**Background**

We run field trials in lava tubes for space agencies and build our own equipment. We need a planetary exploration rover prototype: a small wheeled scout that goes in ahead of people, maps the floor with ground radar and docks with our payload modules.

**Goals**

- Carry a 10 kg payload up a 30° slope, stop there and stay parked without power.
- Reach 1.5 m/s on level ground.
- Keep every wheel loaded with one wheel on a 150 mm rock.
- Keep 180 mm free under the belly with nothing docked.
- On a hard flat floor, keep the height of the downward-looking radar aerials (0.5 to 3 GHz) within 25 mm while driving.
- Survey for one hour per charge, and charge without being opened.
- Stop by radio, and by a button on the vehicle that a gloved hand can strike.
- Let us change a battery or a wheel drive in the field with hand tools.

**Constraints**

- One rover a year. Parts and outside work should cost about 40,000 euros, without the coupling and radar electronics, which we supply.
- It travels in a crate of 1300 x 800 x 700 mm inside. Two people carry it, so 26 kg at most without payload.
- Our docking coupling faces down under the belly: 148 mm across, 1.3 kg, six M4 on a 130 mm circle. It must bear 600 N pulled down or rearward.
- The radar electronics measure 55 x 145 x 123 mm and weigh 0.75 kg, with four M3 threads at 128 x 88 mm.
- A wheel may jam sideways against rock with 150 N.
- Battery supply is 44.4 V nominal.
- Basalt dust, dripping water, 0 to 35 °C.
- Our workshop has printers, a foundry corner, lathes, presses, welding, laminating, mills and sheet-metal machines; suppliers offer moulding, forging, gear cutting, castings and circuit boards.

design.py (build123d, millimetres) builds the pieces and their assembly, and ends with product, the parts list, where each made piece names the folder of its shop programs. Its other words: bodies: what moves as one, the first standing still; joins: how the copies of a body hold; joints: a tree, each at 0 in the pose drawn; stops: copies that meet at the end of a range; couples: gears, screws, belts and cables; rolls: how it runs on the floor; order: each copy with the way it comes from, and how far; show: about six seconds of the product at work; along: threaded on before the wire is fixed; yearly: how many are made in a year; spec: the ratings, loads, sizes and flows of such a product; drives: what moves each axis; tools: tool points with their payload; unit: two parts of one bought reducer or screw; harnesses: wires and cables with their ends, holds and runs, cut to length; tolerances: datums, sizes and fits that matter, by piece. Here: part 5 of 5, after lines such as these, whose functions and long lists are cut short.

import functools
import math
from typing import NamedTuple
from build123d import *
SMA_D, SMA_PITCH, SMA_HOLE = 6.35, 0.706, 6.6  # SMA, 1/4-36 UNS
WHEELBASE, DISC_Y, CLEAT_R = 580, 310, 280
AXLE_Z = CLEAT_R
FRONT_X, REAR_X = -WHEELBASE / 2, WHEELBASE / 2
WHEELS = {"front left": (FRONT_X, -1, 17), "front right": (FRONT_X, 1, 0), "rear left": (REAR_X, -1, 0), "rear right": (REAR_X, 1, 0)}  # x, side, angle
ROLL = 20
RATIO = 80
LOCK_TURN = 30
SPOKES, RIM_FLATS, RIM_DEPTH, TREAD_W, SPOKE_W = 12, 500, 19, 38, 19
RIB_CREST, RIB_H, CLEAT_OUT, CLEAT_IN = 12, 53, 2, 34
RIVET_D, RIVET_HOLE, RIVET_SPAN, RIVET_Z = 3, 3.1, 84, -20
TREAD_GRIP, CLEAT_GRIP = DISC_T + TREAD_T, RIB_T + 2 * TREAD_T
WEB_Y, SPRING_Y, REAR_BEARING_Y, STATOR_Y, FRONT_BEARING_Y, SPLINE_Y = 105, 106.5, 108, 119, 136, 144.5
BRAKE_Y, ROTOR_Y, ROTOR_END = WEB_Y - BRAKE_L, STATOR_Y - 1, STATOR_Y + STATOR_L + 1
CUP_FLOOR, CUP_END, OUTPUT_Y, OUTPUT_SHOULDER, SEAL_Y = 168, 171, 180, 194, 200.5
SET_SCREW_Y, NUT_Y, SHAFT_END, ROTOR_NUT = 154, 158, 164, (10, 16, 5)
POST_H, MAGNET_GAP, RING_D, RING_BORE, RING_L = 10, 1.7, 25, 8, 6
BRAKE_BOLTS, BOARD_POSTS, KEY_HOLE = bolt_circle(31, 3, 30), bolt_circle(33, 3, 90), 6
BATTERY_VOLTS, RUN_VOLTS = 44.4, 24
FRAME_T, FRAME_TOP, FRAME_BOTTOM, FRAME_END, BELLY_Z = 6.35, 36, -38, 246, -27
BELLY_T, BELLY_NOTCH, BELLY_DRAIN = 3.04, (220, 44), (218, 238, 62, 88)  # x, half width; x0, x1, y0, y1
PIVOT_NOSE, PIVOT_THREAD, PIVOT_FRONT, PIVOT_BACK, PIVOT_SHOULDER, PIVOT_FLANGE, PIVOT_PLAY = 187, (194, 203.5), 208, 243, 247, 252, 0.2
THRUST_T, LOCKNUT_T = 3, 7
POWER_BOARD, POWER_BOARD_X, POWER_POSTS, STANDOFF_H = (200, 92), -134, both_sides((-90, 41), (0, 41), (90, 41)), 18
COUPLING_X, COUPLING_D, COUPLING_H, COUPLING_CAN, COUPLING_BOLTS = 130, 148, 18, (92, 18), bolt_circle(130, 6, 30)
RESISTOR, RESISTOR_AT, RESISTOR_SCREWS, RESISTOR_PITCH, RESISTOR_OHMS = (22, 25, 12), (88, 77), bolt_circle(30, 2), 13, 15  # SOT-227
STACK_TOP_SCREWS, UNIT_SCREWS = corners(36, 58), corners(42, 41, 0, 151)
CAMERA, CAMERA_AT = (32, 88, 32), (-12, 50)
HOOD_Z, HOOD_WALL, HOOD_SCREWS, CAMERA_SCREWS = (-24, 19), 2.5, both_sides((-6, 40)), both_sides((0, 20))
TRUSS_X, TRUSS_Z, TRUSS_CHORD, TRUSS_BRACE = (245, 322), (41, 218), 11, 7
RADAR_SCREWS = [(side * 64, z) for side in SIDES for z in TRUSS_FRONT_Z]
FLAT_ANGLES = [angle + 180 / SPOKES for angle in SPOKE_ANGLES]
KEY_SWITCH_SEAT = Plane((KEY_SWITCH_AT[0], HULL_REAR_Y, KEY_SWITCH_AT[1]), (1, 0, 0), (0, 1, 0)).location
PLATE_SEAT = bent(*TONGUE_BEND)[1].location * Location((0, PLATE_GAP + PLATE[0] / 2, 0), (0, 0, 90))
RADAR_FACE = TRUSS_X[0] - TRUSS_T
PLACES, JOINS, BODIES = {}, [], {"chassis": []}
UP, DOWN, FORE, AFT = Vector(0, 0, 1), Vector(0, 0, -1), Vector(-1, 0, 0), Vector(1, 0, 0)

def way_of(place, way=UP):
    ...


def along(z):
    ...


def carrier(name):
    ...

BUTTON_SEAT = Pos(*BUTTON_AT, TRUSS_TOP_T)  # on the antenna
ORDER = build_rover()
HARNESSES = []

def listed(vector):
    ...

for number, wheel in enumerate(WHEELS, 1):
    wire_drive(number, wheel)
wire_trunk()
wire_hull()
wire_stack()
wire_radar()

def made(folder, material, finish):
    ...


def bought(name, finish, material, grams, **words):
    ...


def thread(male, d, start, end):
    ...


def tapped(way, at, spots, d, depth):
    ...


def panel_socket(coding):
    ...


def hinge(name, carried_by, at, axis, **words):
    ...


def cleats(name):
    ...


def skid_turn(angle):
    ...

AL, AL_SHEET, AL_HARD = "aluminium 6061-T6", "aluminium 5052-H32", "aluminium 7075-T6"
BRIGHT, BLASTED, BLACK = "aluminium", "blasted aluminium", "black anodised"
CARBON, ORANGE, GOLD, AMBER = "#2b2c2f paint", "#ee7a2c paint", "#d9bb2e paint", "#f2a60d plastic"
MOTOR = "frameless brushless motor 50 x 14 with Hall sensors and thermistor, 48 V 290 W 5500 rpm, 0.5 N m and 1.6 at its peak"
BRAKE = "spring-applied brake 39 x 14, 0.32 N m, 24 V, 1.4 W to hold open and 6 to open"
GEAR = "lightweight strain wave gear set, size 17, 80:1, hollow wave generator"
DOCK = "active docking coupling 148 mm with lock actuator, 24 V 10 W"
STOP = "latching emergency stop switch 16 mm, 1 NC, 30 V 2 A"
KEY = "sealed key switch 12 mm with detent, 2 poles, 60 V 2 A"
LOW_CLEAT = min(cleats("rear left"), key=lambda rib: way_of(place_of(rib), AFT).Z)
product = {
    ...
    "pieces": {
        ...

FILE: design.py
        "Wheel rib": made("wheel_rib", AL_SHEET, BLASTED),
        "Tread plate": made("tread_plate", AL_HARD, BLASTED),
        "Hub ring": made("hub_ring", AL_SHEET, BLASTED),
        "Hub": made("hub", AL, BLACK),
        "Hub cap": made("hub_cap", "acetal (POM)", "black plastic"),
        "Motor housing": made("motor_housing", AL, BRIGHT),
        "Bearing shield": made("bearing_shield", AL, BRIGHT),
        "Gear housing": made("gear_housing", AL, BRIGHT),
        "Seal cap": made("seal_cap", AL, BRIGHT),
        "Rotor shaft": made("rotor_shaft", AL_HARD, BRIGHT),
        "Output shaft": made("output_shaft", AL_HARD, "grey anodised"),
        "Bearing clamp": made("bearing_clamp", AL_HARD, BRIGHT),
        "Drive board": made("drive_board", "FR4", "green plastic"),
        "Longeron": made("longeron", AL, BLASTED),
        "Cross rod": made("cross_rod", AL, BRIGHT),
        "Front axle tube": made("front_tube", AL, BRIGHT),
        "Tray": made("tray", AL_SHEET, BRIGHT),
        "Tray stay": made("tray_stay", AL_SHEET, BRIGHT),
        "Battery pad": made("battery_pad", "foam", "black foam"),
        "Power board": made("power_board", "FR4", "green plastic"),
        "Belly plate": made("belly_plate", AL, BLACK),
        "Axle centre": made("axle_centre", AL, BRIGHT),
        "Axle cap": made("axle_cap", AL, BRIGHT),
        "Pivot shaft": made("pivot_shaft", AL_HARD, BRIGHT),
        "Pivot housing": made("pivot_housing", AL, BRIGHT),
        "Pivot spacer": made("pivot_spacer", AL, "grey anodised"),
        "Stop arm": made("stop_arm", AL_HARD, BRIGHT),
        "Stop pad": made("stop_pad", "rubber", "black rubber"),
        "Pivot bung": made("pivot_bung", "foam", "black foam"),
        "Front tub": made("front_tub", "PA12", CARBON),
        "Rear tub": made("rear_tub", "PA12", CARBON),
        "Front lid": made("front_lid", "PA12", ORANGE),
        "Left pack lid": made("left_pack_lid", "PA12", ORANGE),
        "Right pack lid": made("right_pack_lid", "PA12", ORANGE),
        "Rear lid": made("rear_lid", "PA12", ORANGE),
        "Lid gasket": made("lid_gasket", "foam", "black foam"),
        "Seam seal": made("seam_seal", "foam", "black foam"),
        "Strip seal": made("strip_seal", "foam", "black foam"),
        "Axle seal": made("axle_seal", "foam", "black foam"),
        "Frame seal": made("frame_seal", "foam", "black foam"),
        "Axle plate": made("axle_plate", AL_SHEET, BLACK),
        "Fuse hatch": made("fuse_hatch", AL_SHEET, BLACK),
        "Hatch gasket": made("hatch_gasket", "foam", "black foam"),
        "Bay cover": made("bay_cover", "PA12", GOLD),
        "Bay seal": made("bay_seal", "foam", "black foam"),
        "Bulkhead seal": made("bulkhead_seal", "foam", "black foam"),
        "Cable seal": made("cable_seal", "foam", "black foam"),
        "Stack side": made("stack_side", AL_SHEET, BLASTED),
        "Stack top": made("stack_top", AL_SHEET, BLASTED),
        "Camera hood": made("camera_hood", "PA12", "white plastic"),
        "Camera mast": made("camera_mast", "PA12", "black plastic"),
        "Axle clamp": made("axle_clamp", AL, BLACK),
        "Truss side": made("truss_side", AL, BLASTED),
        "Truss front": made("truss_front", AL_SHEET, BLASTED),
        "Truss top": made("truss_top", AL_SHEET, BLASTED),
        "Antenna stay": made("antenna_stay", AL, BLASTED),
        "Antenna plate": made("antenna_plate", AL_SHEET, BLASTED),
        "Horn cover": made("horn_cover", "PET", AMBER),
        "Horn floor": made("horn_floor", "PET", AMBER),
        "Horn crown": made("horn_crown", "PA12", AMBER),
        "Horn frame": made("horn_frame", "PA12", AMBER),
        "Feed seal": made("feed_seal", "foam", "black foam"),
        "Upper element": made("upper_element", "FR4", AMBER),
        "Lower element": made("lower_element", "FR4", AMBER),
        "Motor stator": bought(MOTOR, "copper", "steel", 100),
        "Motor rotor": bought(MOTOR, "steel", "steel", 35),
        "Brake": bought(BRAKE, "steel", "steel", 72, threads=tapped("-z", BRAKE_Y, BOARD_POSTS, 3, 8)),
        "Brake disc": bought(BRAKE, "steel", "steel", 8),
        "Circular spline": bought(GEAR, "steel", "steel", 42),
        "Flexspline": bought(GEAR, "steel", "steel", 20),
        "Wave generator": bought(GEAR, "steel", "steel", 38, threads=[thread(False, 3, (9, 0, SET_SCREW_Y), (5, 0, SET_SCREW_Y))]),
        "Generator spacer": bought("ground spacer ring 10 x 12.8 x 3.5", "steel", "steel", 1.4),
        "Rotor nut": {"bought": "ISO4035 M10x1"},
        "Rotor bearing inner ring": {"bought": "BEARING 6800"},
        "Rotor bearing outer ring": {"bought": "BEARING 6800"},
        "Output bearing inner ring": bought("angular contact ball bearing 71808 AC, paired back to back, 40 x 52 x 7", "steel", "steel", 14),
        "Output bearing outer ring": bought("angular contact ball bearing 71808 AC, paired back to back, 40 x 52 x 7", "steel", "steel", 17),
        "Pivot bush": bought("flanged plain bush, steel-backed PTFE, 35 x 39 x 16", "steel", "steel", 36),
        "Wave spring": bought("nested wave spring 15 x 18.5, three turns of 0.25, free height 2.4, 80 N at 1.5", "steel", "steel", 0.6),
        "Housing O-ring": bought("O-ring 60 x 1 NBR", "black rubber", "rubber NBR", 0.2),
        "Axle O-ring": bought("O-ring 61 x 1 NBR", "black rubber", "rubber NBR", 0.2),
        "Seal cap O-ring": bought("O-ring 50 x 1 NBR", "black rubber", "rubber NBR", 0.2),
        "Hub cap O-ring": bought("O-ring 47 x 1 NBR", "black rubber", "rubber NBR", 0.15),
        "Pivot O-ring": bought("O-ring 24 x 1 NBR", "black rubber", "rubber NBR", 0.1),
        "Roll O-ring": bought("O-ring 47 x 2.5 NBR", "black rubber", "rubber NBR", 0.9),
        "Panel O-ring": bought("O-ring 13 x 1 NBR", "black rubber", "rubber NBR", 0.05),
        "Aerial O-ring": bought("O-ring 7 x 1 NBR", "black rubber", "rubber NBR", 0.03),
        "Axle cap O-ring": bought("O-ring 34 x 1 NBR", "black rubber", "rubber NBR", 0.1),
        "Hull O-ring": bought("O-ring 2.8 x 2 EPDM", "black rubber", "rubber EPDM", 0.1),
        "Stack O-ring": bought("O-ring 7.8 x 2 EPDM", "black rubber", "rubber EPDM", 0.1),
        "Stack sleeve": bought("aluminium spacer sleeve 8 x 3.2 x 22", "aluminium", "aluminium", 2.5),
        "Sealing washer": bought("bonded sealing washer M3, steel ring with NBR lip", "black rubber", "rubber NBR", 0.2),
        "Lip seal": bought("radial shaft seal 42 x 52 x 4 NBR", "black rubber", "rubber NBR", 4),
        "Rotor magnet ring": bought("encoder ring magnet, sintered NdFeB N35SH, 20 poles on its face, 25 x 17 x 2.5 on a hub of bore 8", "steel", "steel", 6),  # its poles cancel on the axis, where the wheel's sensor lies
        "Wheel magnet": bought("diametral disc magnet 4 x 2", "steel", "steel", 0.2),
        "Encoder pin": bought("stainless rod 4 h9 x 100", "stainless steel", "stainless steel", 10),
        "Cup dowel": bought("hardened dowel pin ISO 8734, 3 m6 x 18", "steel", "steel", 1),
        "Hub dowel": bought("hardened dowel pin ISO 8734, 3 m6 x 8", "steel", "steel", 0.4),
        "Pivot dowel": bought("hardened dowel pin ISO 8734, 6 m6 x 18", "steel", "steel", 4),
        "Set screw": {"bought": "ISO4026 M3x4"},
        "Board post": bought("hexagon spacer M3 x 10, male-female", "stainless steel", "stainless steel", 1.7, threads=[thread(True, 3, 0, -6), thread(False, 3, POST_H, POST_H - 6)]),
        "Thrust ring": bought("hardened and ground stainless thrust washer 30 x 47 x 3", "stainless steel", "stainless steel", 24),
        "Locknut": bought("self-locking slotted shaft nut M30 x 1", "steel", "steel", 42, threads=[thread(False, 30, 0, LOCKNUT_T)]),
        "Roll magnet ring": bought("magnetic encoder ring 24 x 28 x 5", "blackened steel", "steel", 6),
        "Roll read head": bought("absolute magnetic read head, RS-485, 5 V 0.2 W", "black plastic", "plastic", 8),
        "Coupling": bought(DOCK, "#3a3a3c paint", "aluminium", 1100, threads=tapped("+z", 0, COUPLING_BOLTS, 4, 10)),
        "Coupling lock ring": bought(DOCK, "steel", "steel", 200),
        "Battery pack": bought("lithium polymer battery 6S 22.2 V 4.5 Ah with balancing 40 A protection board and thermistor", "#2a4f9c plastic", "plastic", 680),
        "Battery strap": bought("hook-and-loop strap 25 mm", "black fabric", "fabric", 6, flexible=True),
        "Computer": bought("fanless embedded PC, 12 V 20 W", "#303236 paint", "aluminium", 380),
        "Inertial unit": bought("inertial attitude unit, 5 V 0.6 W", "#e8701a paint", "aluminium", 55),
        "Stop receiver": bought("868 MHz remote stop receiver with 2 A relay contact, 12 V 0.5 W", "grey plastic", "plastic", 35),
        "Braking resistor": bought(f"thick-film power resistor, SOT-227, {RESISTOR_OHMS} ohm, 200 W on a base at 85 C", "black plastic", "plastic", 30),
        "Thermostat": bought("disc thermostat KSD301, opens at 70 C, 48 V 3 A", "black plastic", "plastic", 5),
        "Radio": bought("2.4 GHz mesh radio, 24 V 10 W", "#232427 paint", "aluminium", 380, threads=tapped("-z", 0, UNIT_SCREWS, 3, 8)),
        "Satellite receiver": bought("GNSS receiver, passive PoE 24 V 1.5 W", "#c3cde0 paint", "aluminium", 130, threads=tapped("-z", 0, UNIT_SCREWS[::2], 3, 8)),
        "Network switch": bought("IP67 Ethernet switch with metal foot, M8 ports and passive PoE, 24 V 3 W", "#2c2d30 plastic", "plastic", 360),
        "Depth camera": bought("time-of-flight depth camera, passive PoE 24 V 5 W", "black plastic", "plastic", 150, threads=tapped("+z", CAMERA[2] / 2, CAMERA_SCREWS, 3, 7)),
        "Docking camera": bought("USB camera module with sealed lens, 5 V 1 W", "black plastic", "plastic", 9),
        "Radar box": bought("stepped-frequency ground radar electronics 0.5 to 3 GHz, 24 V 12 W", "aluminium", "aluminium", 750, threads=tapped("+x", RADAR_FACE, RADAR_SCREWS, 3, 8)),
        "Dome aerial": bought("2.4 GHz dome aerial, M12 stud", "#5c5d60 plastic", "plastic", 160, threads=[thread(True, 12, 0, -11)]),
        "Helix aerial": bought("GNSS helix aerial, M12 stud", "#77797c plastic", "plastic", 35, threads=[thread(True, 12, 0, -11)]),
        "Whip aerial": bought("2.4 GHz whip aerial, SMA bulkhead", "#3c4046 plastic", "plastic", 18, threads=[thread(True, SMA_D, 0, -9)]),
        "Side aerial": bought("868 MHz elbow aerial, SMA bulkhead", "black plastic", "plastic", 20, threads=[thread(True, SMA_D, 0, -9)]),
        "SMA nut": bought("SMA bulkhead nut 1/4-36", "stainless steel", "stainless steel", 0.4, threads=[thread(False, SMA_D, 0, 2)]),
        "Battery monitor": bought("battery voltage monitor 60 V 0.2 W, M12 stud", "#b9b6d2 plastic", "plastic", 25, threads=[thread(True, 12, 0, -21)]),
        "Vent": bought("membrane vent grille 56 x 56", "#4a4a4c plastic", "plastic", 10),
        "Stop button": bought(STOP, "black plastic", "plastic", 10, threads=[thread(True, 16, 0, -10)]),
        "Stop mushroom": bought(STOP, "#b01824 plastic", "plastic", 5),
        "Stop nut": bought(STOP, "black plastic", "plastic", 1, threads=[thread(False, 16, 0, 3)]),
        "Key switch": bought(KEY, "stainless steel", "stainless steel", 30, threads=[thread(True, 12, 0, -20)]),
        "Key handle": bought(KEY, "black plastic", "plastic", 6),
        "Drive socket": panel_socket("L-coded, 5 poles, 63 V 16 A"),
        "Ethernet socket": panel_socket("D-coded, 4 poles, with lead"),
        "Charge socket": panel_socket("T-coded, 4 poles, 63 V 12 A"),
        "Stack socket": panel_socket("A-coded, 4 poles, 60 V 4 A"),
        "Elbow plug": bought("M12 elbow plug with coupling screw, L-coded, 5 poles, 63 V 16 A", "stainless steel", "stainless steel", 38, threads=[thread(True, 12, 0, -5)]),
        "Socket cap": bought("M12 dust cap", "stainless steel", "stainless steel", 8, threads=[thread(True, 12, 0, -5)]),
        "Panel nut": {"bought": "ISO4035 M12x1"},
        "Grommet": bought("slit rubber grommet 5.6 x 27", "black rubber", "rubber EPDM", 4),
        "Cable bush": bought("slit rubber cable bush 3 x 12", "black rubber", "rubber EPDM", 1.3),
        "Cable clip": bought("screw-down cable clip 4.5 mm", "black plastic", "plastic", 1),
        "Hot sign": bought("self-adhesive hot-surface warning sign, triangle of 55 mm, black on yellow", "black plastic", "plastic", 0.5),
        "Insert": {"bought": "INSERT M3x6"},
        "Clinch nut": {"bought": "CLINCH M3"},
        "Clinch standoff": {"bought": f"STANDOFF M3x{STANDOFF_H}"},
        "Rivet": {"bought": f"RIVET {RIVET_D}x{TREAD_GRIP:g}"},
        "Cleat rivet": {"bought": f"RIVET {RIVET_D}x{CLEAT_GRIP:g}"},
        "Button screw M3x6": {"bought": "ISO7380 M3x6"},
        "Button screw M3x8": {"bought": "ISO7380 M3x8"},
        "Button screw M3x10": {"bought": "ISO7380 M3x10"},
        "Button screw M3x16": {"bought": "ISO7380 M3x16"},
        "Button screw M4x12": {"bought": "ISO7380 M4x12"},
        "Cap screw M2.5x6": {"bought": "ISO4762 M2.5x6"},
        "Cap screw M2.5x12": {"bought": "ISO4762 M2.5x12"},
        "Cap screw M3x10": {"bought": "ISO4762 M3x10"},
        "Cap screw M3x12": {"bought": "ISO4762 M3x12"},
        "Cap screw M3x16": {"bought": "ISO4762 M3x16"},
        "Cap screw M3x20": {"bought": "ISO4762 M3x20"},
        "Cap screw M3x35": {"bought": "ISO4762 M3x35"},
        "Cap screw M3x40": {"bought": "ISO4762 M3x40"},
        "Cap screw M4x12": {"bought": "ISO4762 M4x12"},
        "Cap screw M4x16": {"bought": "ISO4762 M4x16"},
        "Cap screw M4x20": {"bought": "ISO4762 M4x20"},
        "Cap screw M4x25": {"bought": "ISO4762 M4x25"},
        "Cap screw M5x16": {"bought": "ISO4762 M5x16"},
        "Cap screw M6x16": {"bought": "ISO4762 M6x16"},
    },
    "bodies": BODIES,
    "joins": JOINS,
    "joints": [
        hinge("rear axle", "chassis", (PIVOT_SHOULDER, 0, 0), [1, 0, 0], range=[-ROLL, ROLL], holds_by="load"),  # free: the ground under the rear wheels sets it
        *[hinge(f"{name} wheel", carrier(name), (x, side * OUTPUT_Y, 0), [0, -1, 0]) for name, (x, side, _) in WHEELS.items()],
        *[hinge(f"{name} rotor", carrier(name), (x, side * STATOR_Y, 0), [0, -1, 0]) for name, (x, side, _) in WHEELS.items()],
        hinge("docking lock", "chassis", (COUPLING_X, 0, BELLY_Z - COUPLING_H), [0, 0, 1], range=[0, LOCK_TURN]),
        hinge("key switch", "chassis", tuple(KEY_SWITCH_SEAT.position), [0, 1, 0], range=[0, 90], holds_by=["Key switch-1", "Key handle-1"]),
        hinge("stop button", "rear axle", tuple((along(TRUSS_Z[1]) * PLATE_SEAT * BUTTON_SEAT).position), [*way_of(PLATE_SEAT, DOWN)], type="slide", range=[0, 4], holds_by=["Stop button-1", "Stop mushroom-1"]),
    ],
    "stops": [{"joint": "rear axle", "at": ROLL, "between": ["Stop arm-1", "Stop pad-1"]}, {"joint": "rear axle", "at": -ROLL, "between": ["Stop arm-1", "Stop pad-2"]}],
    "couples": [{"follows": f"{name} rotor", "drive": f"{name} wheel", "ratio": -RATIO, "between": [f"Wave generator-{k}", f"Flexspline-{k}"], "unit": True} for k, name in enumerate(WHEELS, 1)],
    # 0.5 N m x 80 x 0.7 is 28 N m at the wheel, at up to 63 rpm on 44.4 V; the gear bears 27 on average and 43 at its peak, and the board's 11.2 A phase limit gives 40.
    "drives": [*[{"joint": f"{name} wheel", "by": [f"Motor stator-{k}", f"Motor rotor-{k}"], "rated": 27, "peak": 40, "speed": 360, "brake": True} for k, name in enumerate(WHEELS, 1)],
               {"joint": "docking lock", "by": ["Coupling-1", "Coupling lock ring-1"], "rated": 2, "peak": 4, "speed": 10, "brake": False}],  # the lock's ratings are estimates
    "tools": [{"on": "Coupling-1", "at": [COUPLING_X, 0, AXLE_Z + BELLY_Z - BELLY_T - COUPLING_H], "payload_kg": 10}],
    "rolls": {"along": [-1, 0, 0], "wheels": [[f"{name} wheel", *cleats(name)] for name in WHEELS]},
    # Dowel holes are drilled and reamed with the pieces screwed together: the housing between both longerons; cup and clamp on their shaft, through the cup's pilot holes. Each set is marked and stays together.
    "tolerances": {"together": [["Pivot housing", "Longeron"], ["Bearing clamp", "Output shaft"]]},
    "order": ORDER,
    "harnesses": HARNESSES,
    "show": [
        {"move": {"roll": round(CLEAT_R * math.radians(FLAT_ANGLES[4]))}, "seconds": 1.6},
        {"move": {"rear axle": 1.7}, "seconds": 0.3},
        {"move": {"rear axle": -1.7}, "seconds": 0.4},
        {"move": {"rear axle": 0}, "seconds": 0.3},
        {"move": {"roll": 0}, "seconds": 1.4},
        {"move": skid_turn(60), "seconds": 0.8},
        {"move": skid_turn(0), "seconds": 0.8},
        {"move": {"docking lock": LOCK_TURN}, "seconds": 0.6},
    ],
    "spec": {"grams": 20000, "size": [WHEELBASE + 2 * CLEAT_R, 2 * (DISC_Y + RIB_H), None], "volts": BATTERY_VOLTS,
             "loads": [*[{"on": "Coupling-1", "newtons": 600, "way": listed(way)} for way in (DOWN, AFT)],
                       {"on": LOW_CLEAT, "newtons": 150, "way": [0, 1, 0], "at": [REAR_X, TREAD_W / 2 - DISC_Y, 5]},  # a cleat jammed sideways in a turn
                       {"joint": "rear axle", "newton_metres": 35}, {"joint": "rear left wheel", "newton_metres": 40}]},
}
